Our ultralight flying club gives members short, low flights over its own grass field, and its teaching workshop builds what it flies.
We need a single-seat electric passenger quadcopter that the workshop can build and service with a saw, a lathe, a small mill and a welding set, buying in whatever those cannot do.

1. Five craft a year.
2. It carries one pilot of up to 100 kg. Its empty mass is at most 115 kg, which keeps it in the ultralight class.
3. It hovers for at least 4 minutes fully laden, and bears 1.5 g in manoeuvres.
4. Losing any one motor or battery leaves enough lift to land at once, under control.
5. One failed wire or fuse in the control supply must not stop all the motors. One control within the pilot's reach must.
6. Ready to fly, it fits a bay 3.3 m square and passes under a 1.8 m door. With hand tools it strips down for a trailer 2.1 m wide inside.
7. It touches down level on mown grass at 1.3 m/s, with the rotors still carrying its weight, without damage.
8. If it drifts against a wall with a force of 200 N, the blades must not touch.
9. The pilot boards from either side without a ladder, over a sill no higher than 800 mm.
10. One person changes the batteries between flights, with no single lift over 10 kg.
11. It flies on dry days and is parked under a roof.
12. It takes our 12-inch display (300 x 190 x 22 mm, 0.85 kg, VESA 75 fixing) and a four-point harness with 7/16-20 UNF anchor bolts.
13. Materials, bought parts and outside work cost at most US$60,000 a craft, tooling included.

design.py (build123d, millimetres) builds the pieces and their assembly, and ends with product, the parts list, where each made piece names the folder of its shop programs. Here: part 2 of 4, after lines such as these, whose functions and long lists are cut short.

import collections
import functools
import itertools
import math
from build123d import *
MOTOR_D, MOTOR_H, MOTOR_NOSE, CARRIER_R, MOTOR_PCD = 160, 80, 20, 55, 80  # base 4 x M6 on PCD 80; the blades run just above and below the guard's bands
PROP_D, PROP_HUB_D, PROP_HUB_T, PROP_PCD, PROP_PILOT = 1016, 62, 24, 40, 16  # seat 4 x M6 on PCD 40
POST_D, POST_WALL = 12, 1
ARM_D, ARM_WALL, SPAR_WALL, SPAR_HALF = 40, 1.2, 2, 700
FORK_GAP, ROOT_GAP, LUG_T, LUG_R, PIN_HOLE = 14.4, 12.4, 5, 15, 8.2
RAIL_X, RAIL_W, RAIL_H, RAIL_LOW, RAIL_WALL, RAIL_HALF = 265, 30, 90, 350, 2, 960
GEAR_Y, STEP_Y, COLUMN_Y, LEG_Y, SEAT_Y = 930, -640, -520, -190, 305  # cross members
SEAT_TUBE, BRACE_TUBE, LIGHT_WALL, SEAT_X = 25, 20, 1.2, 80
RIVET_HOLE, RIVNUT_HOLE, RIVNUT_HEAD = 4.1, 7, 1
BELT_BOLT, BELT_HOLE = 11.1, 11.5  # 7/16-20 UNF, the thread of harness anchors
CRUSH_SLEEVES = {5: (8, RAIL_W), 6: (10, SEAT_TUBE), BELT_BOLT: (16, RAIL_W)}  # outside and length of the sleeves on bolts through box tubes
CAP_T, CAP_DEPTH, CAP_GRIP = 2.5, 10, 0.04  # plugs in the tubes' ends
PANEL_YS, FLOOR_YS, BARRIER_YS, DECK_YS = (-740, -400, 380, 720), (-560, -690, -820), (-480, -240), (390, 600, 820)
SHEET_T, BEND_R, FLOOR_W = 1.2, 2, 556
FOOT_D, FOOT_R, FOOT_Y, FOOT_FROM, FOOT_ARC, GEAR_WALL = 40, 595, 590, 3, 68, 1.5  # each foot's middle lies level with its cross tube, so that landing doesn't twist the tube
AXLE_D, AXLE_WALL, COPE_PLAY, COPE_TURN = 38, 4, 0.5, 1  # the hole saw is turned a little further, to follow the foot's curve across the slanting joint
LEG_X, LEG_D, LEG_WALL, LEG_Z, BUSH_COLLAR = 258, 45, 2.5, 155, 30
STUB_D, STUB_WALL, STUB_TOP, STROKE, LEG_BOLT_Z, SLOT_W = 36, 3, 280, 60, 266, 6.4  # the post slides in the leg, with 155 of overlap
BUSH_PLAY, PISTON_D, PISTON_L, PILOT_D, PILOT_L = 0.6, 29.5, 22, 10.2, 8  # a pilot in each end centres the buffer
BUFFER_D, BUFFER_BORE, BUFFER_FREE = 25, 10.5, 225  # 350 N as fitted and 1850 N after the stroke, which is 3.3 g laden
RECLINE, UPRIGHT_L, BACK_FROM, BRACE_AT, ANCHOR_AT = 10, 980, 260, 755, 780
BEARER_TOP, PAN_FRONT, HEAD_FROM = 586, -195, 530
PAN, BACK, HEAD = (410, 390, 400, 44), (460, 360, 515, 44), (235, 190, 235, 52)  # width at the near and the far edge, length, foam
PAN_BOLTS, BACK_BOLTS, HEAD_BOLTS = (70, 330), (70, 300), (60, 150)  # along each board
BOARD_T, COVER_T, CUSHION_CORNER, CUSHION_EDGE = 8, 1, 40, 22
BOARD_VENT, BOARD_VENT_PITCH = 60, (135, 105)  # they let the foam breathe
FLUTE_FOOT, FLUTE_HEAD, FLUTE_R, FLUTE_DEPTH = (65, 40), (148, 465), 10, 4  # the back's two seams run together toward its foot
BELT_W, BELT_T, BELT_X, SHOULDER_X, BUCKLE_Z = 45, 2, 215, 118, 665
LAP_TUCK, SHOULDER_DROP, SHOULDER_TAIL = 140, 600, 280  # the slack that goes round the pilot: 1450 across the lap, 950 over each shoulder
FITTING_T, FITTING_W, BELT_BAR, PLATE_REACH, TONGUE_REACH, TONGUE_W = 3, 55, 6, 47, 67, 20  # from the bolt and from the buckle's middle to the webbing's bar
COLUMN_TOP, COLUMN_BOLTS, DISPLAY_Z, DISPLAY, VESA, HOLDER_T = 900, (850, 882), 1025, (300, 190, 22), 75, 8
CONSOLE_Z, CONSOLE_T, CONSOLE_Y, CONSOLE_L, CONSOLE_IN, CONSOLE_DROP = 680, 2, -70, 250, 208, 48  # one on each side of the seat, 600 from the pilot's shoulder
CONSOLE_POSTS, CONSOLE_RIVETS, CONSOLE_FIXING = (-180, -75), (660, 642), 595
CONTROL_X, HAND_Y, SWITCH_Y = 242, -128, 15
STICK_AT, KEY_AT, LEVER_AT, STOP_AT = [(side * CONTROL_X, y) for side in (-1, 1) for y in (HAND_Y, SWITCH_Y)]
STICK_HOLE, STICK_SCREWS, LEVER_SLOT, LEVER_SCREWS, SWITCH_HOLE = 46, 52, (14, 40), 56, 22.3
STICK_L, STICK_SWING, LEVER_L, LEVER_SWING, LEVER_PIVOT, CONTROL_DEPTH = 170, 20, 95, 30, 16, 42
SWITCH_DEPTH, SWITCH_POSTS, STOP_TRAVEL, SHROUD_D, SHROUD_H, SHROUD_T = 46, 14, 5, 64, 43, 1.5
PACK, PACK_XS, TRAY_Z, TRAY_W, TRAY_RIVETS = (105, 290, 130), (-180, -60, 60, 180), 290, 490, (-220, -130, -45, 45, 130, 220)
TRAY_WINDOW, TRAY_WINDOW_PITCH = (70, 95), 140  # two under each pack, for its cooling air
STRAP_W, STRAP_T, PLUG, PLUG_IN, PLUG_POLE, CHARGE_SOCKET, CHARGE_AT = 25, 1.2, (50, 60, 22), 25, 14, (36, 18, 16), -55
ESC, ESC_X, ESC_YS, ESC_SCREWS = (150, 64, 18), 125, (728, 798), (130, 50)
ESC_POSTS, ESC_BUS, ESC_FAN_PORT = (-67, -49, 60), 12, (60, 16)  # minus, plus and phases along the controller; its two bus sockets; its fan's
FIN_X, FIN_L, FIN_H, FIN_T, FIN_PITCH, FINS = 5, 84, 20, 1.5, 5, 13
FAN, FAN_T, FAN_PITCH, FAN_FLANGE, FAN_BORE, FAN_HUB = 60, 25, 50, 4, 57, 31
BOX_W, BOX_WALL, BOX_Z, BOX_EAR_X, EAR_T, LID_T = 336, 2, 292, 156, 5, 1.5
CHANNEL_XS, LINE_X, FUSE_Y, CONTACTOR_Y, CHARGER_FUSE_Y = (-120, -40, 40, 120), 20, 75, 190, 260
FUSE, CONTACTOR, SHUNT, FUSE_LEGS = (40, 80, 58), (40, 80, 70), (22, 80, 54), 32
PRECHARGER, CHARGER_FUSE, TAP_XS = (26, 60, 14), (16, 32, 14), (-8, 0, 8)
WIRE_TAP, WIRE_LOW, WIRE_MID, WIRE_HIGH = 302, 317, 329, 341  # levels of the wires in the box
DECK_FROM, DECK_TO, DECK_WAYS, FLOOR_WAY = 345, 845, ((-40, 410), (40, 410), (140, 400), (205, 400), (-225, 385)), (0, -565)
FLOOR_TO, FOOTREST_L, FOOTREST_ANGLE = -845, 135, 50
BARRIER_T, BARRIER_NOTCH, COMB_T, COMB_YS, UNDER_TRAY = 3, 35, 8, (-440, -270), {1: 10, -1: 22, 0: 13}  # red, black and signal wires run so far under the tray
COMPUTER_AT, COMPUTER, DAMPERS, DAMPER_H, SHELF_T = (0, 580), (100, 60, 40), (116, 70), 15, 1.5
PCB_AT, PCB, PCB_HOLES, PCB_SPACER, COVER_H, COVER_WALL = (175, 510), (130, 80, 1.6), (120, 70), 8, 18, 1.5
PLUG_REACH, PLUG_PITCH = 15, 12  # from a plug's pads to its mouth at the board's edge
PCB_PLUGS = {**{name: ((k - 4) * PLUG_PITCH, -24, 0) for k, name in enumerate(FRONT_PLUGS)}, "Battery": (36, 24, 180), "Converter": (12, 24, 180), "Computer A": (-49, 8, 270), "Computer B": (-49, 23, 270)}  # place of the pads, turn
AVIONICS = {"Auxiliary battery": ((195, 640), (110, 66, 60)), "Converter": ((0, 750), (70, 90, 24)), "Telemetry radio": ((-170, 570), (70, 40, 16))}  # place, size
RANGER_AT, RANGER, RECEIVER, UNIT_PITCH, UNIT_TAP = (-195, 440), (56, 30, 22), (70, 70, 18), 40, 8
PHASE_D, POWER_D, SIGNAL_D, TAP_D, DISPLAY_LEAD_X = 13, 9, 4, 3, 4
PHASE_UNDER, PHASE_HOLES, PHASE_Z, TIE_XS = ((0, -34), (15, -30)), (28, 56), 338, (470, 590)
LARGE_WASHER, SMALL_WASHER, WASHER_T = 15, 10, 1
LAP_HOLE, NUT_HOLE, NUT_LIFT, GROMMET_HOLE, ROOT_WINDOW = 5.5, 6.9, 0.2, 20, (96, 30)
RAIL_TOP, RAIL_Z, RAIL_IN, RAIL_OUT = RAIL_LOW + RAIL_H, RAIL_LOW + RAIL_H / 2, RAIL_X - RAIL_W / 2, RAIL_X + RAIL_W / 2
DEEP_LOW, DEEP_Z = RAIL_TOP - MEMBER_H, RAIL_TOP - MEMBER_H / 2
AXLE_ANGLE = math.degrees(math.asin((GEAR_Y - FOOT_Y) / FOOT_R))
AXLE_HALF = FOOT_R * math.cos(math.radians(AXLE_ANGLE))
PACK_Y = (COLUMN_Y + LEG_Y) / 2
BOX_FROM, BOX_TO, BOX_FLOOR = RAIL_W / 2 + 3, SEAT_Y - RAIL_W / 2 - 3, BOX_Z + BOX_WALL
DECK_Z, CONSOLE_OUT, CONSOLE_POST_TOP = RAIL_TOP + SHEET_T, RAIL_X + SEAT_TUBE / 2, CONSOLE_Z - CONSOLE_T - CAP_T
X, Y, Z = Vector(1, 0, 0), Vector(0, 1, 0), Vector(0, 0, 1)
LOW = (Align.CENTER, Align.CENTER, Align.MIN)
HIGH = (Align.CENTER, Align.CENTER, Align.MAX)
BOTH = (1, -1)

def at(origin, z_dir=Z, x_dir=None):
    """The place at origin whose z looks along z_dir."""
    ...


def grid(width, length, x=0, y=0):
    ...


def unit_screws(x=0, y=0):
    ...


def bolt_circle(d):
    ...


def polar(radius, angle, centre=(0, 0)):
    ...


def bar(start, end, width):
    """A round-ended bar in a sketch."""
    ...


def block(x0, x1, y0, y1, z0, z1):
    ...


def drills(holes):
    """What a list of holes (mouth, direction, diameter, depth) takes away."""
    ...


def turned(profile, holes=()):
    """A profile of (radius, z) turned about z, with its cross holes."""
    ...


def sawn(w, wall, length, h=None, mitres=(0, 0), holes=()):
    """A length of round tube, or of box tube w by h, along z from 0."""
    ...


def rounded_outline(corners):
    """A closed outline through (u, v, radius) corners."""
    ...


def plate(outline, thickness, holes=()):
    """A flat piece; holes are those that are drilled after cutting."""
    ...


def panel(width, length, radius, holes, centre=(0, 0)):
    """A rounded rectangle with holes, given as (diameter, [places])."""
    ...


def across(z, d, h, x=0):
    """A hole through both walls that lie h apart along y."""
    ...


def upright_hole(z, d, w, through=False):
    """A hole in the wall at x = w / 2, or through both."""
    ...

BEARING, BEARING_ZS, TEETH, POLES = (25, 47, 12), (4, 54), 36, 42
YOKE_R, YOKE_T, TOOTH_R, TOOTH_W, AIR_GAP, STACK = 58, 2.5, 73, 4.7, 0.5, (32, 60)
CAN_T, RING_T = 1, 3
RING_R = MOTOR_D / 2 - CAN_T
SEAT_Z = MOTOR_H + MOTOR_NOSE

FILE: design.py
def make_motor_flux_ring():
    """It carries the flux from each magnet's back to its neighbours, and stops on a shoulder in the can."""
    return turned([(RING_R - RING_T, STACK[0]), (RING_R, STACK[0]), (RING_R, STACK[1]), (RING_R - RING_T, STACK[1])])


def make_motor_bell():
    """Can, vented top, propeller seat and hollow shaft with its nut."""
    r, shaft, top, pilot = MOTOR_D / 2, BEARING[0] / 2, BEARING_ZS[1] + BEARING[2] + 0.05, PROP_PILOT / 2 - 0.03
    can = [(r - 8, MOTOR_H - 3), (r - 3, MOTOR_H - 8), (r - 3, STACK[1]), (RING_R, STACK[1]), (RING_R, 17), (r, 17), (r, MOTOR_H - 8), (r - 7, MOTOR_H)]
    with BuildPart() as bell:
        add(turned([(0, SEAT_Z - 6), (8, SEAT_Z - 6), (8, 0.5), (15.5, 0.5), (15.5, BEARING_ZS[0] - 0.05), (shaft, BEARING_ZS[0] - 0.05), (shaft, top), (15.5, top), (15.5, MOTOR_H - 3), *can,
                    (32, MOTOR_H), (28, MOTOR_H + 5), (28, SEAT_Z), (pilot, SEAT_Z), (pilot, SEAT_Z + 11), (pilot - 1, SEAT_Z + 12), (0, SEAT_Z + 12)], [((x, y, SEAT_Z), -Z, 6, 16) for x, y in bolt_circle(PROP_PCD)]))
        with BuildSketch(Plane.XY.offset(MOTOR_H)):
            with PolarLocations(0, 6):
                SlotArc(Edge.make_circle(55, start_angle=17, end_angle=43), 22)
        extrude(amount=-4, mode=Mode.SUBTRACT)
    return bell.part


def make_cable_tie():
    """Round the arm and the two motor cables under it."""
    circles = [(0, 0, ARM_D / 2), *[(y, z, PHASE_D / 2 + 0.3) for y, z in PHASE_UNDER]]
    tangents = []
    for (x0, y0, r0), (x1, y1, r1) in zip(circles, circles[1:] + circles[:1]):
        normal = math.degrees(math.atan2(y1 - y0, x1 - x0) - math.acos((r0 - r1) / math.hypot(x1 - x0, y1 - y0)))
        tangents.append(normal)
    with BuildPart() as tie:
        for grow, mode in ((1.3, Mode.ADD), (0, Mode.SUBTRACT)):
            with BuildSketch():
                Polygon(*[polar(r + grow, tangents[k + i], (x, y)) for k, (x, y, r) in enumerate(circles) for i in (-1, 0)], align=None)
                for x, y, r in circles:
                    with Locations((x, y)):
                        Circle(r + grow)
            extrude(amount=2.4, both=True, mode=mode)
    return tie.part


# ---------------------------------------------------------------- Landing gear
AXLE_L, STUB_FROM = 2 * (AXLE_HALF - 8), FOOT_D / 2 + 7


def cope(centre, way, d):
    """A hole saw across a tube's end."""
    return Vector(centre) - way * d, way, d, 2 * d


AXLE = dict(w=AXLE_D, wall=AXLE_WALL, length=AXLE_L, holes=[
    *[cope((0, 0, AXLE_L / 2 + side * AXLE_HALF), Vector(0, *polar(1, side * (AXLE_ANGLE + COPE_TURN))), FOOT_D + 2 * COPE_PLAY) for side in BOTH],
    across(AXLE_L / 2, 3, AXLE_D)])
STUB = dict(w=STUB_D, wall=STUB_WALL, length=STUB_TOP - STUB_FROM, holes=[cope((0, 0, FOOT_D / 2 - STUB_FROM), X, AXLE_D + 0.2)])
BUFFER_Z, BUFFER_TOP = (FOOT_D + AXLE_D) / 2 + LUG_T, LEG_BOLT_Z - PISTON_L / 2


def make_foot():
    with BuildPart() as foot:
        with BuildSketch(Plane.XZ):
            with Locations((FOOT_R, 0)):
                Circle(FOOT_D / 2)
                Circle(FOOT_D / 2 - GEAR_WALL, mode=Mode.SUBTRACT)
        revolve(axis=Axis.Z, revolution_arc=FOOT_ARC)
    return foot.part


def make_cross_tube():
    return sawn(**AXLE)


def post_slot():
    """In the plane of y and z. The post hangs on the leg's bolt by its top; its foot ends the stroke."""
    top = LEG_BOLT_Z - STUB_FROM - (SLOT_W - 6) / 2
    with BuildSketch(Plane.YZ) as slot:
        add(bar((0, top - STROKE), (0, top), SLOT_W))
    return slot.sketch


def make_gear_post():
    with BuildPart() as post:
        add(sawn(**STUB))
        extrude(post_slot(), amount=STUB_D, both=True, mode=Mode.SUBTRACT)
    return post.part


def make_guide_bush():
    """It lines the leg, whose bolt holds it; its collar lies under the leg's end."""
    bore, outside, top = (STUB_D + BUSH_PLAY) / 2, LEG_D / 2 - LEG_WALL - 0.2, STUB_TOP - LEG_Z
    profile = [(bore + 1, -BUSH_COLLAR), (LEG_D / 2 - 2, -BUSH_COLLAR), (LEG_D / 2, 2 - BUSH_COLLAR), (LEG_D / 2, 0), (outside, 0), (outside, top - 1), (outside - 0.4, top), (bore, top), (bore, 1 - BUSH_COLLAR)]
    return turned(profile, [upright_hole(LEG_BOLT_Z - LEG_Z, SLOT_W, LEG_D, True)])


CAP_FOOT = -PISTON_L / 2 - PILOT_L
CAP_OUTSIDE = [(PILOT_D / 2 - 1, CAP_FOOT), (PILOT_D / 2, CAP_FOOT + 1), (PILOT_D / 2, -PISTON_L / 2), (PISTON_D / 2 - 1, -PISTON_L / 2), (PISTON_D / 2, 1 - PISTON_L / 2), (PISTON_D / 2, PISTON_L / 2 - 1), (PISTON_D / 2 - 1, PISTON_L / 2)]
CAP_HOLES = [upright_hole(0, 6.2, PISTON_D, True)]


def make_post_cap():
    """A piston in the post's mouth: the leg's bolt runs through it and presses it on the buffer."""
    return turned([(0, CAP_FOOT), *CAP_OUTSIDE, (0, PISTON_L / 2)], CAP_HOLES)


def make_buffer_seat():
    """It saddles the cross tube, which runs along x; the buffer stands on z = 0."""
    skirt = -2 * LUG_T
    with BuildPart() as seat:
        add(turned([(0, skirt), (PISTON_D / 2, skirt), (PISTON_D / 2, 0), (PILOT_D / 2, 0), (PILOT_D / 2, PILOT_L - 1), (PILOT_D / 2 - 1, PILOT_L), (0, PILOT_L)]))
        with Locations((0, 0, FOOT_D / 2 - BUFFER_Z)):
            Cylinder(AXLE_D / 2, AXLE_D, rotation=(0, 90, 0), mode=Mode.SUBTRACT)
    return seat.part


def make_foot_plug():
    r = (FOOT_D + CAP_GRIP) / 2 - GEAR_WALL
    return turned([(0, 4), (FOOT_D / 2 - 3, 4), (FOOT_D / 2 - 0.2, 2), (FOOT_D / 2 - 0.2, 0), (r, 0), (r, -6), (r - 1, -14), (r - 3, -14), (r - 3, 0), (0, 0)])


def make_buffer():
    """Drawn as fitted, squeezed by 14."""
    fitted = BUFFER_TOP - BUFFER_Z
    return turned([(BUFFER_BORE / 2, 0), (BUFFER_D / 2, 0), (BUFFER_D / 2, fitted), (BUFFER_BORE / 2, fitted)])


# ---------------------------------------------------------------- Seat: board, foam and cover; y runs from a pad's near edge
def pad_outline(size, grow=0):
    near, far, length, _ = size
    with BuildSketch() as outline:
        add(rounded_outline([(u, v, CUSHION_CORNER) for u, v in ((-near / 2, 0), (near / 2, 0), (far / 2, length), (-far / 2, length))]))
        if grow:
            offset(amount=grow)
    return outline.sketch


def board_flat(size, bolts):
    with BuildSketch() as flat:
        add(pad_outline(size))
        with Locations(*[(side * SEAT_X, s) for s in bolts for side in BOTH]):
            Circle(4, mode=Mode.SUBTRACT)  # for M6 tee nuts
        if size != HEAD:
            with Locations((0, size[2] / 2)), GridLocations(*BOARD_VENT_PITCH, 3, size[2] // BOARD_VENT_PITCH[1]):
                Circle(BOARD_VENT / 2, mode=Mode.SUBTRACT)
    return flat.sketch


def flutes(size):
    """Ends of the seams that part the back's middle from its bolsters."""
    return [[(side * u, v) for u, v in (FLUTE_FOOT, FLUTE_HEAD)] for side in BOTH] if size == BACK else []


def cushion(size, start, grow=0):
    top = BOARD_T + size[3]
    with BuildPart() as pad:
        extrude(Pos(0, 0, start) * pad_outline(size, grow), amount=top + grow - start, dir=Z)
        fillet(pad.faces().sort_by(Axis.Z)[-1].edges(), CUSHION_EDGE + grow)
        for a, b in flutes(size):
            axis = Axis((*a, top + FLUTE_R - FLUTE_DEPTH), Vector(b) - Vector(a))
            with BuildSketch(Plane(axis.position, axis.direction, Z)):
                add(bar((0, 0), (math.dist(a, b), 0), 2 * (FLUTE_R - grow)))
                split(bisect_by=Plane.XZ)
            revolve(axis=axis, mode=Mode.SUBTRACT)
    return pad.part


def cover(size):
    """Cloth over the foam and down the board's edge; its hem, turned under and stapled, is left off"""
    with BuildPart() as cloth:
        add(cushion(size, 0, COVER_T))
        add(cushion(size, 0), mode=Mode.SUBTRACT)
    return cloth.part


def make_pan_board():
    return plate(board_flat(PAN, PAN_BOLTS), BOARD_T)


def make_back_board():
    return plate(board_flat(BACK, BACK_BOLTS), BOARD_T)


def make_headrest_board():
    return plate(board_flat(HEAD, HEAD_BOLTS), BOARD_T)


def make_pan_foam():
    return cushion(PAN, BOARD_T)


def make_back_foam():
    return cushion(BACK, BOARD_T)


def make_headrest_foam():
    return cushion(HEAD, BOARD_T)


def make_pan_cover():
    return cover(PAN)


def make_back_cover():
    return cover(BACK)


def make_headrest_cover():
    return cover(HEAD)


def make_tee_nut():
    return turned([(3, 1.3), (9.5, 1.3), (9.5, 0), (3.85, 0), (3.85, -7.7), (3, -7.7)])  # its prongs are left off


EYE_END = (BELT_BAR + BELT_T) / 2
LAP_DROP = BUCKLE_Z - DEEP_Z - PLATE_REACH
SHOULDER_BEND = polar(EYE_END + 8, -RECLINE)


def webbing(corners, eyes):
    """The section of a strap: its run from corner to corner, and its sewn eyes (middle, turn) round the fittings' bars."""
    with BuildSketch() as section:
        for start, end in zip(corners, corners[1:]):
            add(bar(start, end, BELT_T))
        for middle, turn in eyes:
            with Locations(Location(middle, turn)):
                RectangleRounded(BELT_BAR + 2 * BELT_T, FITTING_T + 2 * BELT_T, BELT_T)
                Rectangle(BELT_BAR, FITTING_T, mode=Mode.SUBTRACT)
    return section.sketch


def make_lap_belt():
    """One half, stowed: from its tongue at the buckle outward, folded down over the corner, and through a tuck of slack to its end plate."""
    top = -BELT_W
    tuck = [(0, 0), (0, top - LAP_TUCK), (3, top - LAP_TUCK), (3, top), (6, top), (6, top - LAP_TUCK - 4), (0, EYE_END + 2 - LAP_DROP), (0, EYE_END - LAP_DROP)]
    with BuildPart() as belt:
        extrude(webbing([(TONGUE_REACH + EYE_END, 0), (BELT_X + BELT_W / 2, 0)], [((TONGUE_REACH, 0), 0)]), amount=BELT_W / 2, both=True)
        extrude(Plane.YZ.offset(BELT_X) * webbing(tuck, [((0, -LAP_DROP), 90)]), amount=BELT_W / 2, both=True)
    return belt.part


def make_shoulder_belt():
    """Stowed: it hangs behind the back from its end plate, drawn up short; its tail stands beside it in a keeper."""
    y, foot = SHOULDER_BEND[0], EYE_END - SHOULDER_DROP
    run = [polar(EYE_END, -RECLINE), SHOULDER_BEND, (y, foot), (y + 3, foot + 10), (y + 3, foot + SHOULDER_TAIL)]
    with BuildPart() as belt:
        extrude(Plane.YZ * webbing(run, [((0, 0), -RECLINE), ((y, -SHOULDER_DROP), 90)]), amount=BELT_W / 2, both=True)
    return belt.part


def belt_fitting(reach, nose, nose_w, hole):
    """A steel plate along x, from its nose to the bar that the webbing goes round."""
    half = [(nose, nose_w / 2, 8), (reach - 30, nose_w / 2, 6), (reach - 14, FITTING_W / 2, 6), (reach + BELT_BAR / 2, FITTING_W / 2, 3)]
    with BuildPart() as fitting:
        with BuildSketch():
            add(rounded_outline(half + [(u, -v, r) for u, v, r in half[::-1]]))
            with Locations((reach - BELT_BAR / 2, 0)):
                Rectangle(BELT_T + 1, BELT_W + 1, align=(Align.MAX, Align.CENTER), mode=Mode.SUBTRACT)
            with Locations((nose + nose_w / 2, 0)):
                Circle(hole / 2, mode=Mode.SUBTRACT)
        extrude(amount=FITTING_T / 2, both=True)
    return fitting.part


def make_belt_end_plate():
    return belt_fitting(PLATE_REACH, -15, 30, BELT_HOLE)


def make_belt_tongue():
    """Its origin is the middle of the buckle; the adjuster's sliding bar is left off"""
    return belt_fitting(TONGUE_REACH, 14, TONGUE_W, 8)


def make_belt_buckle():
    """Four slots round a rotary release."""
    with BuildPart() as buckle:
        add(turned([(0, -8), (30, -8), (32, -6), (32, 12), (28, 16), (0, 16)]))
        with Locations((0, 0, 20)):
            Box(58, 12, 8)
            Box(12, 58, 8)
        with PolarLocations(24, 4, 0, 240):
            Box(20, TONGUE_W + 0.4, FITTING_T, mode=Mode.SUBTRACT)
    return buckle.part


# ---------------------------------------------------------------- Sheet metal
def folded(section, width, cuts, thickness=SHEET_T):
    """A sheet bent along a line of (y, z) corners through the middle of its thickness."""
    with BuildPart() as sheet:
        with BuildSketch(Plane.YZ):
            with BuildLine():
                FilletPolyline(*section, radius=BEND_R + thickness / 2)
            trace(line_width=thickness)
        extrude(amount=width / 2, both=True)
        add(cuts, mode=Mode.SUBTRACT)
    return sheet.part


TRAY_WALL, TRAY_RIM = (LEG_Y - COLUMN_Y - RAIL_W - SHEET_T) / 2, RAIL_TOP - RAIL_W - SHEET_T / 2
TRAY_HALF = [(TRAY_WALL, TRAY_Z + SHEET_T / 2), (TRAY_WALL, TRAY_RIM), (TRAY_WALL + RAIL_W, TRAY_RIM)]
TRAY_SECTION = [(PACK_Y - y, z) for y, z in TRAY_HALF[::-1]] + [(PACK_Y + y, z) for y, z in TRAY_HALF]
TRAY_HOLES = [(x, y) for x in TRAY_RIVETS for y in (COLUMN_Y, LEG_Y)]


def tray_openings():
    """Slots for the straps, and windows under the packs."""
    with BuildSketch() as slots:
        with Locations(*[(x + side * (PACK[0] + STRAP_T) / 2, 0) for x in PACK_XS for side in BOTH]):
            SlotOverall(STRAP_W + 7, 4, rotation=90)
        with Locations(*[(x, end * TRAY_WINDOW_PITCH / 2) for x in PACK_XS for end in BOTH]):
            RectangleRounded(*TRAY_WINDOW, 15)
    return slots.sketch


def plug_windows():
    with BuildSketch() as windows:
        with Locations(*[(x, 0) for x in PACK_XS]):
            RectangleRounded(PLUG[0] + 4, PLUG[2] + 4, 3)
    return windows.sketch


def make_battery_tray():
    slots = Pos(0, PACK_Y, TRAY_Z - 1) * plate(tray_openings(), 4)
    windows = Plane((0, PACK_Y + TRAY_WALL + 2, WIRE_HIGH), X, -Y) * plate(plug_windows(), 4)
    return folded(TRAY_SECTION, TRAY_W, slots.solids() + windows.solids() + drills([((x, y, TRAY_RIM + 1), -Z, RIVET_HOLE, 3) for x, y in TRAY_HOLES]))


ESC_ROWS = [(side * ESC_X, y) for side in BOTH for y in ESC_YS]
FLOOR_HEEL = (FLOOR_TO, RAIL_TOP + SHEET_T / 2)
FLOOR_TOE = polar(FOOTREST_L, 180 - FOOTREST_ANGLE, FLOOR_HEEL)
FLOOR_SECTION = [(FLOOR_TOE[0], RAIL_TOP), FLOOR_TOE, FLOOR_HEEL, (COLUMN_Y - RAIL_W / 2 - 2, FLOOR_HEEL[1])]  # the footrest stands on the rails
FLOOR_RIVETS = [(side * RAIL_X, y) for side in BOTH for y in FLOOR_YS]
FLOOR_SCREWS = [hole for x, y in ESC_ROWS for hole in grid(*ESC_SCREWS, x, -y)]
FLOOR_HOLES = [(RIVET_HOLE, FLOOR_RIVETS), (4.5, FLOOR_SCREWS), (GROMMET_HOLE, [FLOOR_WAY])]


def make_floor():
    return folded(FLOOR_SECTION, FLOOR_W, drills([((x, y, RAIL_TOP), Z, d, 3) for d, places in FLOOR_HOLES for x, y in places]))


DECK_RIVETS = [(side * RAIL_X, y) for side in BOTH for y in DECK_YS]
DECK_SCREWS = [hole for x, y in ESC_ROWS for hole in grid(*ESC_SCREWS, x, y)] + unit_screws(*RANGER_AT)  # from above
UNIT_SCREWS = [hole for place, _ in AVIONICS.values() for hole in unit_screws(*place)]  # from below


def deck_flat():
    holes = [(RIVET_HOLE, DECK_RIVETS), (4.5, DECK_SCREWS + UNIT_SCREWS + grid(*DAMPERS, *COMPUTER_AT)), (3.4, grid(*PCB_HOLES, *PCB_AT)), (GROMMET_HOLE, DECK_WAYS)]
    return panel(FLOOR_W, DECK_TO - DECK_FROM, 8, holes, centre=(0, (DECK_FROM + DECK_TO) / 2))


def make_deck():
    return plate(deck_flat(), SHEET_T)


BARRIER_SCREWS = [(side * RAIL_X, y) for side in BOTH for y in BARRIER_YS]


def barrier_flat():
    """The hatch over the packs, which is the step into the cockpit. It lies on the rails and on both tray members, and its holes go over the heads of the rivet nuts."""
    front, rear, notch, leg = COLUMN_Y - RAIL_W / 2, PAN_FRONT - 2, RAIL_W / 2 + 2, SEAT_TUBE / 2 + 4
    half = [(BARRIER_NOTCH, COLUMN_Y + notch), (BARRIER_NOTCH, front), (FLOOR_W / 2, front), (FLOOR_W / 2, rear), (SEAT_X + leg, rear), (SEAT_X + leg, LEG_Y - notch), (SEAT_X - leg, LEG_Y - notch), (SEAT_X - leg, rear)]
    with BuildSketch() as flat:
        add(rounded_outline([(u, v, 3) for u, v in half] + [(-u, v, 3) for u, v in half[::-1]]))
        with Locations(*BARRIER_SCREWS):
            Circle(5.5, mode=Mode.SUBTRACT)
    return flat.sketch


def make_battery_barrier():
    return plate(barrier_flat(), BARRIER_T)


def make_cable_comb():
    """It holds the wires to the front controllers under the tray; y = 0 is the tray's underside."""
    with BuildPart() as comb:
        with BuildSketch() as outline:
            Rectangle(2 * (CHANNEL_XS[-1] + LINE_X + POWER_D), UNDER_TRAY[-1] + 1.5 * POWER_D, align=(Align.CENTER, Align.MAX))
            fillet(outline.vertices().group_by(Axis.Y)[0], 6)
            with Locations(*[(x + line * LINE_X, -UNDER_TRAY[line]) for x in CHANNEL_XS for line in BOTH]):
                Circle(POWER_D / 2 + 0.5, mode=Mode.SUBTRACT)
            with Locations(*[(x, -UNDER_TRAY[0]) for x in (*CHANNEL_XS, -DISPLAY_LEAD_X, DISPLAY_LEAD_X)]):
                Circle(SIGNAL_D / 2 + 0.5, mode=Mode.SUBTRACT)
        extrude(amount=COMB_T / 2, both=True)
    return comb.part


def computer_tray_flat():
    return panel(DAMPERS[0] + 20, DAMPERS[1] + 20, 8, [(4.5, grid(*DAMPERS) + unit_screws())])


def make_computer_tray():
    return plate(computer_tray_flat(), SHELF_T)


CONTROL_SCREWS = {-1: grid(STICK_SCREWS, STICK_SCREWS, *STICK_AT), 1: [(LEVER_AT[0], LEVER_AT[1] + end * LEVER_SCREWS / 2) for end in BOTH]}
CONSOLE_CORNER = (CONSOLE_OUT + CONSOLE_T / 2, CONSOLE_Z - CONSOLE_T / 2)
CONSOLE_SECTION = [(CONSOLE_IN, CONSOLE_CORNER[1]), CONSOLE_CORNER, (CONSOLE_CORNER[0], CONSOLE_Z - CONSOLE_DROP)]


def console_place(side):
    """A console's y runs outboard."""
    return at((0, CONSOLE_Y, 0), Z, Y * -side)


def console_openings(side):
    """For the stick and the key on the right, for the height lever and the stop button on the left."""
    with BuildSketch() as openings:
        with Locations(*CONTROL_SCREWS[side]):
            Circle(2.25)
        with Locations((side * CONTROL_X, SWITCH_Y)):
            Circle(SWITCH_HOLE / 2)
            if side < 0:
                with Locations((0, 11)):
                    Rectangle(3.2, 3.9)  # notch of a 22 mm key switch
        with Locations((side * CONTROL_X, HAND_Y)):
            Circle(STICK_HOLE / 2) if side < 0 else RectangleRounded(*LEVER_SLOT, 2)
    return console_place(side).inverse() * openings.sketch


def console_rivets(side):
    return [(side * (CONSOLE_Y - y), z) for y in CONSOLE_POSTS for z in CONSOLE_RIVETS]


def console(side):
    """Its top lies on the two posts, and its flange is riveted to them."""
    openings = Pos(0, 0, CONSOLE_Z - 2 * CONSOLE_T) * plate(console_openings(side), 3 * CONSOLE_T)
    return folded(CONSOLE_SECTION, CONSOLE_L, openings.solids() + drills([((x, CONSOLE_OUT, z), Y, RIVET_HOLE, 3) for x, z in console_rivets(side)]), CONSOLE_T)


def make_console():
    return console(-1)


def make_lever_console():
    return console(1)


def display_holder_flat():
    """Its origin is the middle of the display's VESA 75 square."""
    head, stem, foot = VESA / 2 + 12, 28, COLUMN_BOLTS[0] - 18 - DISPLAY_Z
    half = [(stem, foot, 8), (stem, -head, 8), (head, -head, 8), (head, head, 8)]
    with BuildSketch() as flat:
        add(rounded_outline(half + [(-u, v, r) for u, v, r in half[::-1]]))
        RectangleRounded(VESA - 22, VESA - 10, 6, mode=Mode.SUBTRACT)
        with Locations((0, (COLUMN_BOLTS[1] + 12 - DISPLAY_Z - head) / 2)):
            RectangleRounded(2 * stem - 24, 66, 6, mode=Mode.SUBTRACT)
    return flat.sketch


HOLDER_HOLES = [((x, y, HOLDER_T), -Z, d, HOLDER_T) for d, places in ((4.5, grid(VESA, VESA)), (5.5, [(0, z - DISPLAY_Z) for z in COLUMN_BOLTS])) for x, y in places]


def make_display_holder():
    return plate(display_holder_flat(), HOLDER_T, HOLDER_HOLES)


# ---------------------------------------------------------------- Power box and interlock board
BOX_TOP = DEEP_LOW - RIVNUT_HEAD
BOX_MID, BOX_L = (BOX_FROM + BOX_TO) / 2, BOX_TO - BOX_FROM

BOX_EARS = [(side * BOX_EAR_X, y) for side in BOTH for y in (0, SEAT_Y)]
LID_SCREWS = grid(BOX_W - 11, BOX_L - 11, 0, BOX_MID)
FUSE_FEET, SWITCH_FEET, SMALL_FEET = [(14, 20), (-14, -20)], [(0, 20), (0, -20)], [(0, 9), (0, -9)]
BOX_UNITS = [(piece, [(x + line * LINE_X, y) for x in channels], feet) for piece, channels, line, y, feet in (
    ("Precharger", CHANNEL_XS, -1, FUSE_Y, SWITCH_FEET), ("Fuse holder", CHANNEL_XS, 1, FUSE_Y, FUSE_FEET), ("Contactor", CHANNEL_XS, 1, CONTACTOR_Y, SWITCH_FEET),
    ("Current sensor", CHANNEL_XS, -1, CONTACTOR_Y, SWITCH_FEET), ("Charger fuse", CHANNEL_XS[:1], 1, CHARGER_FUSE_Y, SMALL_FEET))]
BOX_SCREWS = [(x + u, y + v) for _, places, feet in BOX_UNITS for x, y in places for u, v in feet]


def make_power_box():
    """Four channels between insulating ribs; the wires, with their lugs on, are laid into slots. The ears are screwed under the two deep members."""
    taps = [((CHANNEL_XS[0] + line * LINE_X, BOX_TO, WIRE_TAP), -Y, TAP_D + 1.5, BOX_WALL + 1) for line in BOTH]
    with BuildPart() as box:
        with BuildSketch(Plane.XY.offset(BOX_Z)):
            with Locations((0, BOX_MID)):
                RectangleRounded(BOX_W, BOX_L, 6)
        extrude(amount=BOX_TOP - BOX_Z)
        offset(amount=-BOX_WALL, openings=box.faces().sort_by(Axis.Z)[-1])
        with BuildSketch(Plane.XZ):
            for x in [x + line * LINE_X for x in CHANNEL_XS for line in BOTH]:
                add(bar((x, WIRE_LOW), (x, BOX_TOP), POWER_D + 1))
        extrude(amount=-SEAT_Y, mode=Mode.SUBTRACT)
        with BuildSketch(Plane.XY.offset(BOX_FLOOR)):
            with Locations(*LID_SCREWS):
                Circle(5)
            with Locations(*[(x + 2 * LINE_X + 4, BOX_MID) for x in CHANNEL_XS[:-1]]):
                Rectangle(BOX_WALL, BOX_L - 2)
        extrude(amount=BOX_TOP - BOX_FLOOR)
        with BuildSketch(Plane.XY.offset(BOX_TOP)):
            with Locations(*[(x, y + (5 if y < BOX_MID else -5)) for x, y in BOX_EARS]):
                RectangleRounded(19, 30, 4)
        extrude(amount=-EAR_T)
        add(drills(taps + [((x, y, BOX_TOP), -Z, 5.5, EAR_T) for x, y in BOX_EARS] + [((x, y, BOX_TOP), -Z, 2.3, 11) for x, y in LID_SCREWS] + [((x, y, BOX_Z), Z, 4.5, BOX_WALL) for x, y in BOX_SCREWS]), mode=Mode.SUBTRACT)
    return box.part


def box_lid_flat():
    return panel(BOX_W, BOX_L, 6, [(3.2, LID_SCREWS)], centre=(0, BOX_MID))


def make_power_box_lid():
    return plate(box_lid_flat(), LID_T)


def make_interlock_board():
    return plate(panel(*PCB[:2], 3, [(3.2, grid(*PCB_HOLES))]), PCB[2])


def make_board_cover():
    """It keeps rain and loose things off the board, on which its four posts stand at z = 0; the plugs go in through notches in its skirt."""
    skirt = 1 - PCB_SPACER - PCB[2]
    with BuildPart() as hood:
        with BuildSketch(Plane.XY.offset(skirt)):
            RectangleRounded(PCB[0] + 6, PCB[1] + 6, 5)
        extrude(amount=COVER_H - skirt)
        offset(amount=-COVER_WALL, openings=hood.faces().sort_by(Axis.Z)[0])
        with BuildSketch(Plane.XY.offset(skirt)):
            for x, y, turn in PCB_PLUGS.values():
                with Locations(Location(polar(PLUG_REACH, turn - 90, (x, y)), turn)):
                    Rectangle(PLUG_PITCH + 4, 12)
        extrude(amount=COVER_H - 5 - skirt, mode=Mode.SUBTRACT)
        with BuildSketch():
            with Locations(*grid(*PCB_HOLES)):
                Circle(3.5)
        extrude(amount=COVER_H)
        add(drills([((x, y, 0), Z, 3.4, COVER_H + 1) for x, y in grid(*PCB_HOLES)]), mode=Mode.SUBTRACT)
    return hood.part


# ---------------------------------------------------------------- Bought electrics
def sockets(places):
    """Collars (mouth, outward direction, cable diameter) on a case, round its plugs and terminals."""
    with BuildPart() as collars:
        for mouth, way, d in places:
            with Locations(at(mouth, way)):
                Cylinder(d / 2 + 2, 3, align=LOW)
                Cylinder(d / 2, 3, align=LOW, mode=Mode.SUBTRACT)
    return collars.solids()


def case(size, screws, plugs, radius=4):
    """A case that stands on z = 0, with M4 holes in its underside."""
    with BuildPart() as unit:
        with BuildSketch():
            RectangleRounded(*size[:2], radius)
        extrude(amount=size[2])
        chamfer(unit.faces().sort_by(Axis.Z)[-1].edges(), 1)
        add(sockets(plugs))
        add(drills([((x, y, 0), Z, 4, UNIT_TAP) for x, y in screws]), mode=Mode.SUBTRACT)
    return unit.part


def make_battery_pack():
    with BuildPart() as pack:
        Box(*PACK, align=LOW)
        fillet(pack.edges(), 6)
        with Locations((0, PACK[1] / 2, WIRE_HIGH - TRAY_Z - SHEET_T)):
            Box(PLUG[0] - CAP_GRIP, 2 * PLUG_IN, PLUG[2], mode=Mode.SUBTRACT)
        with Locations(*[(0, end * 105, PACK[2]) for end in BOTH]):
            Box(70, 26, 24, mode=Mode.SUBTRACT)  # finger grips
        with Locations((0, CHARGE_AT, PACK[2])):
            Box(*CHARGE_SOCKET, align=HIGH, mode=Mode.SUBTRACT)  # shuttered socket for the ground charger, under the hatch
    return pack.part


def make_battery_plug():
    """Its origin is the mouth of the pack's socket."""
    back = PLUG[1] - PLUG_IN
    with BuildPart() as plug:
        with Locations((0, back - PLUG[1] / 2)):
            Box(*PLUG)
        add(sockets([((x, back, 0), Y, d) for x, d in ((-PLUG_POLE, POWER_D), (0, SIGNAL_D), (PLUG_POLE, POWER_D))]))
    return plug.part


def make_battery_strap():
    with BuildPart() as strap:
        with BuildSketch(Plane.XZ):
            with Locations((0, (PACK[2] - SHEET_T) / 2)):
                RectangleRounded(PACK[0] + 2 * STRAP_T, PACK[2] + SHEET_T + 2 * STRAP_T, STRAP_T)
                Rectangle(PACK[0], PACK[2] + SHEET_T, mode=Mode.SUBTRACT)
        extrude(amount=STRAP_W / 2, both=True)
        with Locations((0, 0, PACK[2] + STRAP_T)):
            Box(PACK[0] - 20, STRAP_W, STRAP_T, align=LOW)  # where its ends overlap
    return strap.part


HIGH_POST, MID_POST, LOW_POST, TAP_POST = (z - BOX_FLOOR for z in (WIRE_HIGH, WIRE_MID, WIRE_LOW, WIRE_TAP))


def make_fuse_holder():
    """It stands on two legs over the wire that runs back to the front controller."""
    with BuildPart() as holder:
        with Locations((0, 0, FUSE_LEGS)):
            add(case((*FUSE[:2], FUSE[2] - FUSE_LEGS), [], [((0, end * FUSE[1] / 2, HIGH_POST - FUSE_LEGS), Y * end, POWER_D) for end in BOTH]))
        with Locations(*FUSE_FEET):
            Cylinder(5, FUSE_LEGS, align=LOW)
            Cylinder(2, UNIT_TAP, align=LOW, mode=Mode.SUBTRACT)
    return holder.part


def tap_posts(size, end, xs=(0,)):
    return [((x, end * size[1] / 2, TAP_POST), Y * end, TAP_D) for x in xs]


def switch_posts(size):
    return [((0, end * size[1] / 2, z), Y * end, d) for end, z, d in ((-1, HIGH_POST, POWER_D), (-1, LOW_POST, POWER_D), (1, LOW_POST, POWER_D), (1, HIGH_POST, SIGNAL_D))] + tap_posts(size, 1)


def make_contactor():
    return case(CONTACTOR, SWITCH_FEET, switch_posts(CONTACTOR) + tap_posts(CONTACTOR, -1, TAP_XS), radius=6)


def make_current_sensor():
    return case(SHUNT, SWITCH_FEET, switch_posts(SHUNT) + [((0, -SHUNT[1] / 2, MID_POST), -Y, SIGNAL_D)])


def make_precharger():
    return case(PRECHARGER, SWITCH_FEET, tap_posts(PRECHARGER, 1, TAP_XS), radius=1.2)


def make_charger_fuse():
    return case(CHARGER_FUSE, SMALL_FEET, tap_posts(CHARGER_FUSE, 1) + tap_posts(CHARGER_FUSE, -1))


FAN_Z = -ESC[2] - FIN_H
FAN_SCREWS = [(FIN_X + side * FAN_PITCH / 2, side * -FAN_PITCH / 2) for side in BOTH]


def make_motor_controller():
    """It hangs from z = 0, x outboard; fins and terminals look down. The fan blows up into the fins, and the air leaves at both their ends."""
    length, width, height = ESC
    with BuildPart() as esc:
        with BuildSketch():
            RectangleRounded(length, width, 4)
        extrude(amount=-height)
        with BuildSketch(Plane.XY.offset(-height)):
            with Locations((FIN_X, 0)):
                with GridLocations(0, FIN_PITCH, 1, FINS):
                    Rectangle(FIN_L, FIN_T)
            with Locations(*FAN_SCREWS):
                Circle(4)
        extrude(amount=-FIN_H)
        underside = [((x, 0, -height), -Z, d) for x, d in zip(ESC_POSTS, (POWER_D, POWER_D, PHASE_D))] + [((*ESC_FAN_PORT, -height), -Z, TAP_D)]
        add(sockets(underside + [((-length / 2, end * ESC_BUS, -height / 2), -X, SIGNAL_D) for end in BOTH]))
        add(drills([((x, y, 0), -Z, 4, UNIT_TAP) for x, y in grid(*ESC_SCREWS)] + [((x, y, FAN_Z), Z, 4, UNIT_TAP + 4) for x, y in FAN_SCREWS]), mode=Mode.SUBTRACT)
    return esc.part


def make_fan():
    """It blows toward z = 0."""
    with BuildPart() as fan:
        with BuildSketch(Plane.XY, Plane.XY.offset(FAN_T - FAN_FLANGE)):
            RectangleRounded(FAN, FAN, 4)
            with Locations(*grid(FAN_PITCH, FAN_PITCH)):
                Circle(2.15, mode=Mode.SUBTRACT)
        extrude(amount=FAN_FLANGE)
        Cylinder(FAN / 2 - 0.2, FAN_T, align=LOW)
        Cylinder(FAN_BORE / 2, FAN_T, align=LOW, mode=Mode.SUBTRACT)
        Cylinder(FAN_HUB / 2, FAN_T - 0.5, align=LOW)
        with PolarLocations((FAN_BORE + FAN_HUB) / 4, 3):
            Box((FAN_BORE - FAN_HUB) / 2 + 1, 3.8, 3, align=LOW)
        with Locations((0, 0, (FAN_T + 3) / 2)), PolarLocations(FAN_HUB / 2 + 4, 7):
            Box(13, 20, 1, rotation=(50, 0, 0))
    return fan.part


COMPUTER_PORTS = {side: [(side * x, -COMPUTER[1] / 2, z) for z in (10, 26) for x in (40, 24, 8)] for side in BOTH}
COMPUTER_SIDES = {side: [(side * COMPUTER[0] / 2, y, 10) for y in (-10, 10)] for side in BOTH}


def make_flight_computer():
    return case(COMPUTER, unit_screws(), [(p, way, SIGNAL_D) for side in BOTH for ports, way in ((COMPUTER_PORTS, -Y), (COMPUTER_SIDES, X * side)) for p in ports[side]])


def avionics(size, *plugs):
    """plugs: (the face's outward direction, place along it)."""
    return case(size, unit_screws(), [(unit_plug(size, way, along), way, SIGNAL_D) for way, along in plugs])


def unit_plug(size, way, along):
    return Vector(way.X * size[0] / 2, way.Y * size[1] / 2, 9) + (Y if way.X else X) * along


PAIR = {"red": -5, "black": 5}  # the two leads of a plug
OUTLETS = (-20, 20)  # the converter's, to the board and to the battery


def make_auxiliary_battery():
    return avionics(AVIONICS["Auxiliary battery"][1], *[(Y * end, along) for end in BOTH for along in PAIR.values()])


def make_converter():
    return avionics(AVIONICS["Converter"][1], *[(way, middle + along) for way, middle in ((X, OUTLETS[0]), (X, OUTLETS[1]), (-X, 0)) for along in PAIR.values()])


def make_satellite_receiver():
    return avionics(RECEIVER, (Y, 0))


def make_telemetry_radio():
    return avionics(AVIONICS["Telemetry radio"][1], (X, 0))


def make_range_sensor():
    """Drawn upside down: its two lenses look along z."""
    with BuildPart() as sensor:
        add(case(RANGER, unit_screws(), [(unit_plug(RANGER, X, 0), X, SIGNAL_D)]))
        with Locations((-9, 0, RANGER[2]), (9, 0, RANGER[2])):
            Cylinder(7, 4, mode=Mode.SUBTRACT)
    return sensor.part


# ---------------------------------------------------------------- Bought controls; z = 0 is the console's face
DISPLAY_PLACE = at((0, COLUMN_Y - RAIL_W / 2, DISPLAY_Z), Y, -X)
DISPLAY_PLUGS = [(side * 20, -DISPLAY[1] / 2, DISPLAY[2] / 2) for side in BOTH]  # signal, supply


def make_display():
    """Its back lies on z = 0, with a VESA 75 square of M4 holes."""
    with BuildPart() as display:
        add(case(DISPLAY, grid(VESA, VESA), [(plug, -Y, SIGNAL_D) for plug in DISPLAY_PLUGS], radius=12))
        with Locations((0, 0, DISPLAY[2])):
            Box(DISPLAY[0] - 30, DISPLAY[1] - 30, 2, mode=Mode.SUBTRACT)
    return display.part


def make_stick_base():
    mouth = [polar(along, 90 - STICK_SWING, polar(6.05, -STICK_SWING)) for along in (0, 24)]
    with BuildPart() as base:
        with BuildSketch(Plane.XY.offset(-CONSOLE_T)):
            RectangleRounded(STICK_SCREWS + 12, STICK_SCREWS + 12, 5)
        extrude(amount=-CONTROL_DEPTH)
        with Locations((0, 0, -CONSOLE_T)):
            Cylinder(STICK_HOLE / 2 - 0.5, 17, align=LOW)
        Sphere(15.05, mode=Mode.SUBTRACT)
        add(turned([(0, mouth[0][1]), *mouth, (0, mouth[1][1])]), mode=Mode.SUBTRACT)
        add(sockets([((0, 0, -CONSOLE_T - CONTROL_DEPTH), -Z, SIGNAL_D)]))
        add(drills([((x, y, -CONSOLE_T), -Z, 4, UNIT_TAP) for x, y in grid(STICK_SCREWS, STICK_SCREWS)]), mode=Mode.SUBTRACT)
    return base.part


def make_stick_grip():
    with BuildPart() as grip:
        with BuildSketch(Plane.XZ):
            with BuildLine():
                Polyline((0, STICK_L), (0, 0), (6, 0), (6, 42), (20, 46))
                Spline((20, 46), (15, 62), (18, 105), (15, 132), (20, STICK_L - 18), (0, STICK_L), tangents=((-0.3, 1), (-1, 0)))
            make_face()
        revolve(axis=Axis.Z)
        Sphere(15)
    return grip.part


def make_height_lever_base():
    mouth = [polar(along, 90 - LEVER_SWING, polar(4.05, -LEVER_SWING)) for along in (0, 30)]
    with BuildPart() as base:
        with BuildSketch(Plane.XY.offset(-CONSOLE_T)):
            RectangleRounded(26, LEVER_SCREWS + 14, 4)
        extrude(amount=-CONTROL_DEPTH)
        with BuildSketch(Plane.YZ):
            with Locations((0, -LEVER_PIVOT)):
                Circle(9.05)
                Polygon(*mouth, *[(-u, v) for u, v in mouth[::-1]], align=None)
        extrude(amount=4.05, both=True, mode=Mode.SUBTRACT)
        add(sockets([((0, 0, -CONSOLE_T - CONTROL_DEPTH), -Z, SIGNAL_D)]))
        add(drills([((0, end * LEVER_SCREWS / 2, -CONSOLE_T), -Z, 4, UNIT_TAP) for end in BOTH]), mode=Mode.SUBTRACT)
    return base.part


def make_height_lever():
    with BuildPart() as lever:
        with Locations((0, 0, LEVER_L)):
            Box(12, 32, 34, align=HIGH)
        fillet(lever.edges(), 4)
        with BuildSketch(Plane.YZ):
            with Locations((0, -LEVER_PIVOT)):
                Circle(9)
                Rectangle(8, LEVER_L, align=(Align.CENTER, Align.MIN))
        extrude(amount=4, both=True)
    return lever.part


def make_switch_nut():
    """The M22 x 1.5 ring of a 22 mm panel switch."""
    with BuildPart() as nut:
        with BuildSketch(Plane.XY.offset(-CONSOLE_T)):
            Circle(14.3)
            Circle(11, mode=Mode.SUBTRACT)
            with PolarLocations(14.6, 12):
                Circle(1.2, mode=Mode.SUBTRACT)
        extrude(amount=-5)
    return nut.part


def contact_block(top, depth, width, length):
    """A carrier under the switch's barrel, and its screw terminals."""
    with BuildPart() as contacts:
        with Locations((0, 0, top)):
            Box(29.5, 29.5, 6, align=HIGH)
            Box(width, length, depth + top, align=HIGH)
        add(sockets([((0, end * SWITCH_POSTS, -depth), -Z, SIGNAL_D) for end in BOTH]))
    return contacts.part


def make_key_switch_head():
    with BuildPart() as head:
        add(turned([(0, -16), (11, -16), (11, 0), (15, 0), (15, 7.5), (13.5, 9), (9.65, 9), (9.65, 2), (0, 2)]))
        with Locations((0, 11.5)):
            Box(3, 2.4, 1.2, align=HIGH)
    return head.part


def make_key():
    with BuildPart() as key:
        add(turned([(0, 2), (9.5, 2), (9.5, 10), (9, 10.5), (0, 10.5)]))
        with BuildSketch(Plane.YZ):
            with Locations((0, 32)):
                RectangleRounded(24, 20, 7)
            with Locations((0, 17)):
                Rectangle(8, 14)
            with Locations((0, 37)):
                Circle(2.5, mode=Mode.SUBTRACT)
        extrude(amount=1, both=True)
    return key.part


def make_key_switch_contacts():
    return contact_block(-16, SWITCH_DEPTH, 20, 40)


def make_stop_button_body():
    return turned([(0, -13), (11, -13), (11, 0), (14.75, 0), (14.75, 10), (13.75, 11), (9.15, 11), (9.15, 10 - STOP_TRAVEL), (0, 10 - STOP_TRAVEL)])


def make_stop_button():
    with BuildPart() as button:
        with Locations((0, 0, 20)):
            Cylinder(20, 19, align=LOW)
        fillet(button.edges().sort_by(Axis.Z)[-1], 9.5)
        with Locations((0, 0, 10)):
            Cylinder(9, 10, align=LOW)
    return button.part


def make_stop_shroud():
    """A cup that stands higher than the button, with two gaps for the fingers that twist it out."""
    r = SHROUD_D / 2
    with BuildPart() as shroud:
        add(turned([(SWITCH_HOLE / 2, 0), (r - 2, 0), (r, 2), (r, SHROUD_H), (r - 2, SHROUD_H), (r - 2, 3), (r - 3.5, SHROUD_T), (SWITCH_HOLE / 2, SHROUD_T)]))
        with Locations((0, 0, SHROUD_H)):
            Box(SHROUD_D, 26, 24, align=HIGH, mode=Mode.SUBTRACT)
    return shroud.part


def make_stop_button_contacts():
    return contact_block(-13, SWITCH_DEPTH, 20, 38)


# ---------------------------------------------------------------- Standard parts
CAP_HEADS = {3: (5.5, 2.5), 4: (7, 3), 5: (8.5, 4), 6: (10, 5), 8: (13, 6), BELT_BOLT: (16.7, 9.5)}  # ISO 4762 and ASME B18.3: head, key
BUTTON_HEADS = {4: (7.6, 2.2, 2.5), 5: (9.5, 2.75, 3), 6: (10.5, 3.3, 4)}  # ISO 7380: head, height, key
BELT_BOLTS = {"Lap anchor bolt": 50.8, "Upper anchor bolt": 22.2}  # 2 and 7/8 inch long
RIVET_GRIPS = {"Tray rivet": SHEET_T + RAIL_WALL, "Floor rivet": SHEET_T + RAIL_WALL, "Console rivet": CONSOLE_T + LIGHT_WALL}
LOCK_NUTS = {3: (5.5, 2.4, 4), 5: (8, 4.7, 6.2), 6: (10, 5.2, 7), 8: (13, 6.8, 9.2), BELT_BOLT: (15.9, 8.2, 11.5)}  # ISO 10511 and ASME B18.16.6: flats, hexagon, height


def screw(d, length, head, key):
    with BuildPart() as piece:
        add(turned([(0, -length), (0.4 * d, -length), (d / 2, 0.1 * d - length), (d / 2, 0), *head, (0, head[-1][1])]))
        with BuildSketch(Plane.XY.offset(head[-1][1])):
            RegularPolygon(key / 2, 6, major_radius=False)
        extrude(amount=-0.55 * head[-1][1], mode=Mode.SUBTRACT)
    return piece.part


def make_cap_screw(d, length):
    head, key = CAP_HEADS[d]
    return screw(d, length, [(head / 2, 0), (head / 2, 0.9 * d), (head / 2 - 0.1 * d, d)], key)


def make_button_screw(d, length):
    head, high, key = BUTTON_HEADS[d]
    return screw(d, length, [(head / 2, 0), (head / 2, 0.15 * high), (0.45 * head, 0.42 * high), (0.36 * head, 0.74 * high), (0.6 * key, high)], key)


def make_thumb_screw():
    """DIN 653; its knurl is left off"""
    return turned([(0, -16), (2, -16), (2.5, -15.5), (2.5, 0), (9.5, 0), (10, 0.5), (10, 3.5), (9.5, 4), (0, 4)])


def make_washer(d):
    return turned([(2.65, 0), (d / 2, 0), (d / 2, WASHER_T), (2.65, WASHER_T)])


def make_lock_nut(d):
    flats, hexagon, high = LOCK_NUTS[d]
    with BuildPart() as nut:
        with BuildSketch():
            RegularPolygon(flats / 2, 6, major_radius=False)
        extrude(amount=hexagon)
        with Locations((0, 0, hexagon)):
            Cone(0.47 * flats, 0.41 * flats, high - hexagon, align=LOW)
        Cylinder(d / 2, high, align=LOW, mode=Mode.SUBTRACT)
    return nut.part


def make_spring_pin(d, length):
    with BuildPart() as pin:
        add(turned([(0.3 * d, 0), (0.4 * d, 0), (d / 2, -1), (d / 2, 1 - length), (0.4 * d, -length), (0.3 * d, -length)]))
        add(block(-0.3, 0.3, -d, 0, -length, 0), mode=Mode.SUBTRACT)
    return pin.part


def make_lid_screw():
    return turned([(0, -9.5), (0.3, -9.5), (1.45, -7.2), (1.45, 0), (2.75, 0), (2.75, 1.4), (1.8, 2.4), (0, 2.4)])


def make_blind_rivet(name):
    grip = RIVET_GRIPS[name]
    return turned([(1.2, 1.7), (2.7, 1.4), (4.2, 0.6), (4.2, 0), (2, 0), (2, -grip), (2.9, -grip - 1.2), (2.2, -grip - 4), (0, -grip - 5), (0, 0.5), (1.2, 0.5)])


def make_rivet_nut():
    return turned([(2.6, RIVNUT_HEAD), (5, RIVNUT_HEAD), (5, 0), (3.5, 0), (3.5, -11.6), (3.1, -12), (2.5, -12), (2.5, -6.5), (2.6, -6.5)])


def make_broaching_nut():
    """Its knurled shank cuts into the panel's hole; the knurl is left off"""
    return turned([(2.5, -1.5), (NUT_HOLE / 2, -1.5), (NUT_HOLE / 2, 0), (4.75, 0), (4.75, 3), (2.5, 3)])


def make_board_spacer():
    return turned([(1.6, 0), (3, 0), (3, PCB_SPACER), (1.6, PCB_SPACER)])


def make_crush_sleeve(bolt):
    outside, length = CRUSH_SLEEVES[bolt]
    return turned([(bolt / 2 + 0.2, 0), (outside / 2, 0), (outside / 2, length), (bolt / 2 + 0.2, length)])


def tube_plug(width, height, wall):
    """Its head stands on z = 0; its ribs are left off"""
    with BuildPart() as plug:
        Box(width, height, CAP_T, align=LOW)
        chamfer(plug.faces().sort_by(Axis.Z)[-1].edges(), 1.5)
        Box(width - 2 * wall + CAP_GRIP, height - 2 * wall + CAP_GRIP, CAP_DEPTH, align=HIGH)
        Box(width - 2 * wall - 3, height - 2 * wall - 3, CAP_DEPTH, align=HIGH, mode=Mode.SUBTRACT)
    return plug.part


def make_column_plug():
    return tube_plug(RAIL_W, RAIL_W, RAIL_WALL)


def make_square_plug():
    return tube_plug(SEAT_TUBE, SEAT_TUBE, LIGHT_WALL)


def make_post_plug():
    bore = (POST_D + CAP_GRIP) / 2 - POST_WALL
    return turned([(0, 1.5), (bore, 1.5), (POST_D / 2 - 0.2, 0.7), (POST_D / 2 - 0.2, 0), (bore, 0), (bore, -7), (bore - 0.6, -8), (0, -8)])


def make_rubber_spacer(length):
    return turned([(3, 0), (10, 0), (10, length), (3, length)])


def make_grommet():
    bore, hole = GROMMET_HOLE / 2 - 2.5, GROMMET_HOLE / 2
    return turned([(bore, 2), (hole + 1.7, 2), (hole + 2.5, 1.2), (hole + 2.5, 0), (hole, 0), (hole, -1.5), (hole + 0.7, -1.8), (hole + 0.7, -2.3), (hole - 0.5, -4), (bore, -4)])


def make_damper_plate():
    return turned([(2, 0), (7.3, 0), (7.3, 1.5), (3.2, 1.5), (3.2, 6), (0, 6), (0, 5.2), (2, 5.2)])


def make_damper_rubber():
    return turned([(3.22, 1.5), (7.5, 1.5), (7.5, DAMPER_H - 1.5), (3.22, DAMPER_H - 1.5), (3.22, DAMPER_H - 6.02), (0, DAMPER_H - 6.02), (0, 6.02), (3.22, 6.02)])


# ---------------------------------------------------------------- Where the copies sit, and the order in which they go on
PLACES, JOINS, BODIES, JOINTS, DRIVES = collections.defaultdict(list), [], {"frame": []}, [], []
HERE = Location()


def listed(vector):
    return [round(v, 4) + 0 for v in Vector(vector)]


def number(piece, place):
    """Notes a copy's place and gives its name."""
    PLACES[piece].append(place)
    return f"{piece}-{len(PLACES[piece])}"


def join(how, these, those):
    """Joins copy to copy; a list of one is joined to all of the other."""
    count = max(len(these), len(those))
    JOINS.extend([these[k * len(these) // count], those[k * len(those) // count], how] for k in range(count))


def joint(name, kind, on, copies, point, axis, **words):
    BODIES[name] = copies
    JOINTS.append({"name": name, "type": kind, "on": on, "moves": name, "at": listed(point), "axis": listed(axis), **words})


def level(points, z, way=Z):
    return [at((x, y, z), way, X) for x, y in points]


class Group:
    """Steps of assembly. What a group holds is built aside and goes on as one."""

    def __init__(self, name):
        self.name, self.steps = name, []

    def step(self, copies, way, travel=60, **words):
        move = {"path": [listed(leg) for leg in way]} if isinstance(way, list) else words or {"from": listed(way), "travel": travel}
        self.steps.append({"put": copies, **move})
        return copies

    def put(self, piece, places, way=None, travel=60, **words):
        """Copies of a piece. Each comes from way, by a list of moves, or down its own z; those that come alike go on together."""
        names, batches = [number(piece, place) for place in places], collections.defaultdict(list)
        for name, place in zip(names, places):
            batches[tuple(listed(Plane(place).z_dir)) if way is None else None].append(name)
        for own, batch in batches.items():
            self.step(batch, own or way, travel, **words)
        return names

    def unit(self, place, pieces, way=None, travel=60):
        """The parts of one bought unit, which share a place."""
        return self.step([number(piece, place) for piece in pieces], way or Plane(place).z_dir, travel)

    def take(self, group, way, travel=60):
        self.steps.append({"group": group.name, "steps": group.steps})
        self.step([f"@{group.name}"], way, travel)

    def bolt(self, screw_name, nut_name, heads, grip, travel=90, then=()):
        """Screws through a stack, and the nuts under it; then: the rest of their way, where they come from far."""
        way = Plane(heads[0]).z_dir
        screws = self.put(screw_name, heads, [way * travel, *then] if then else None, travel)
        return screws + self.put(nut_name, [head * Pos(0, 0, -grip) * Rot(180, 0, 0) for head in heads], [way * -16, *then] if then else None, 16)
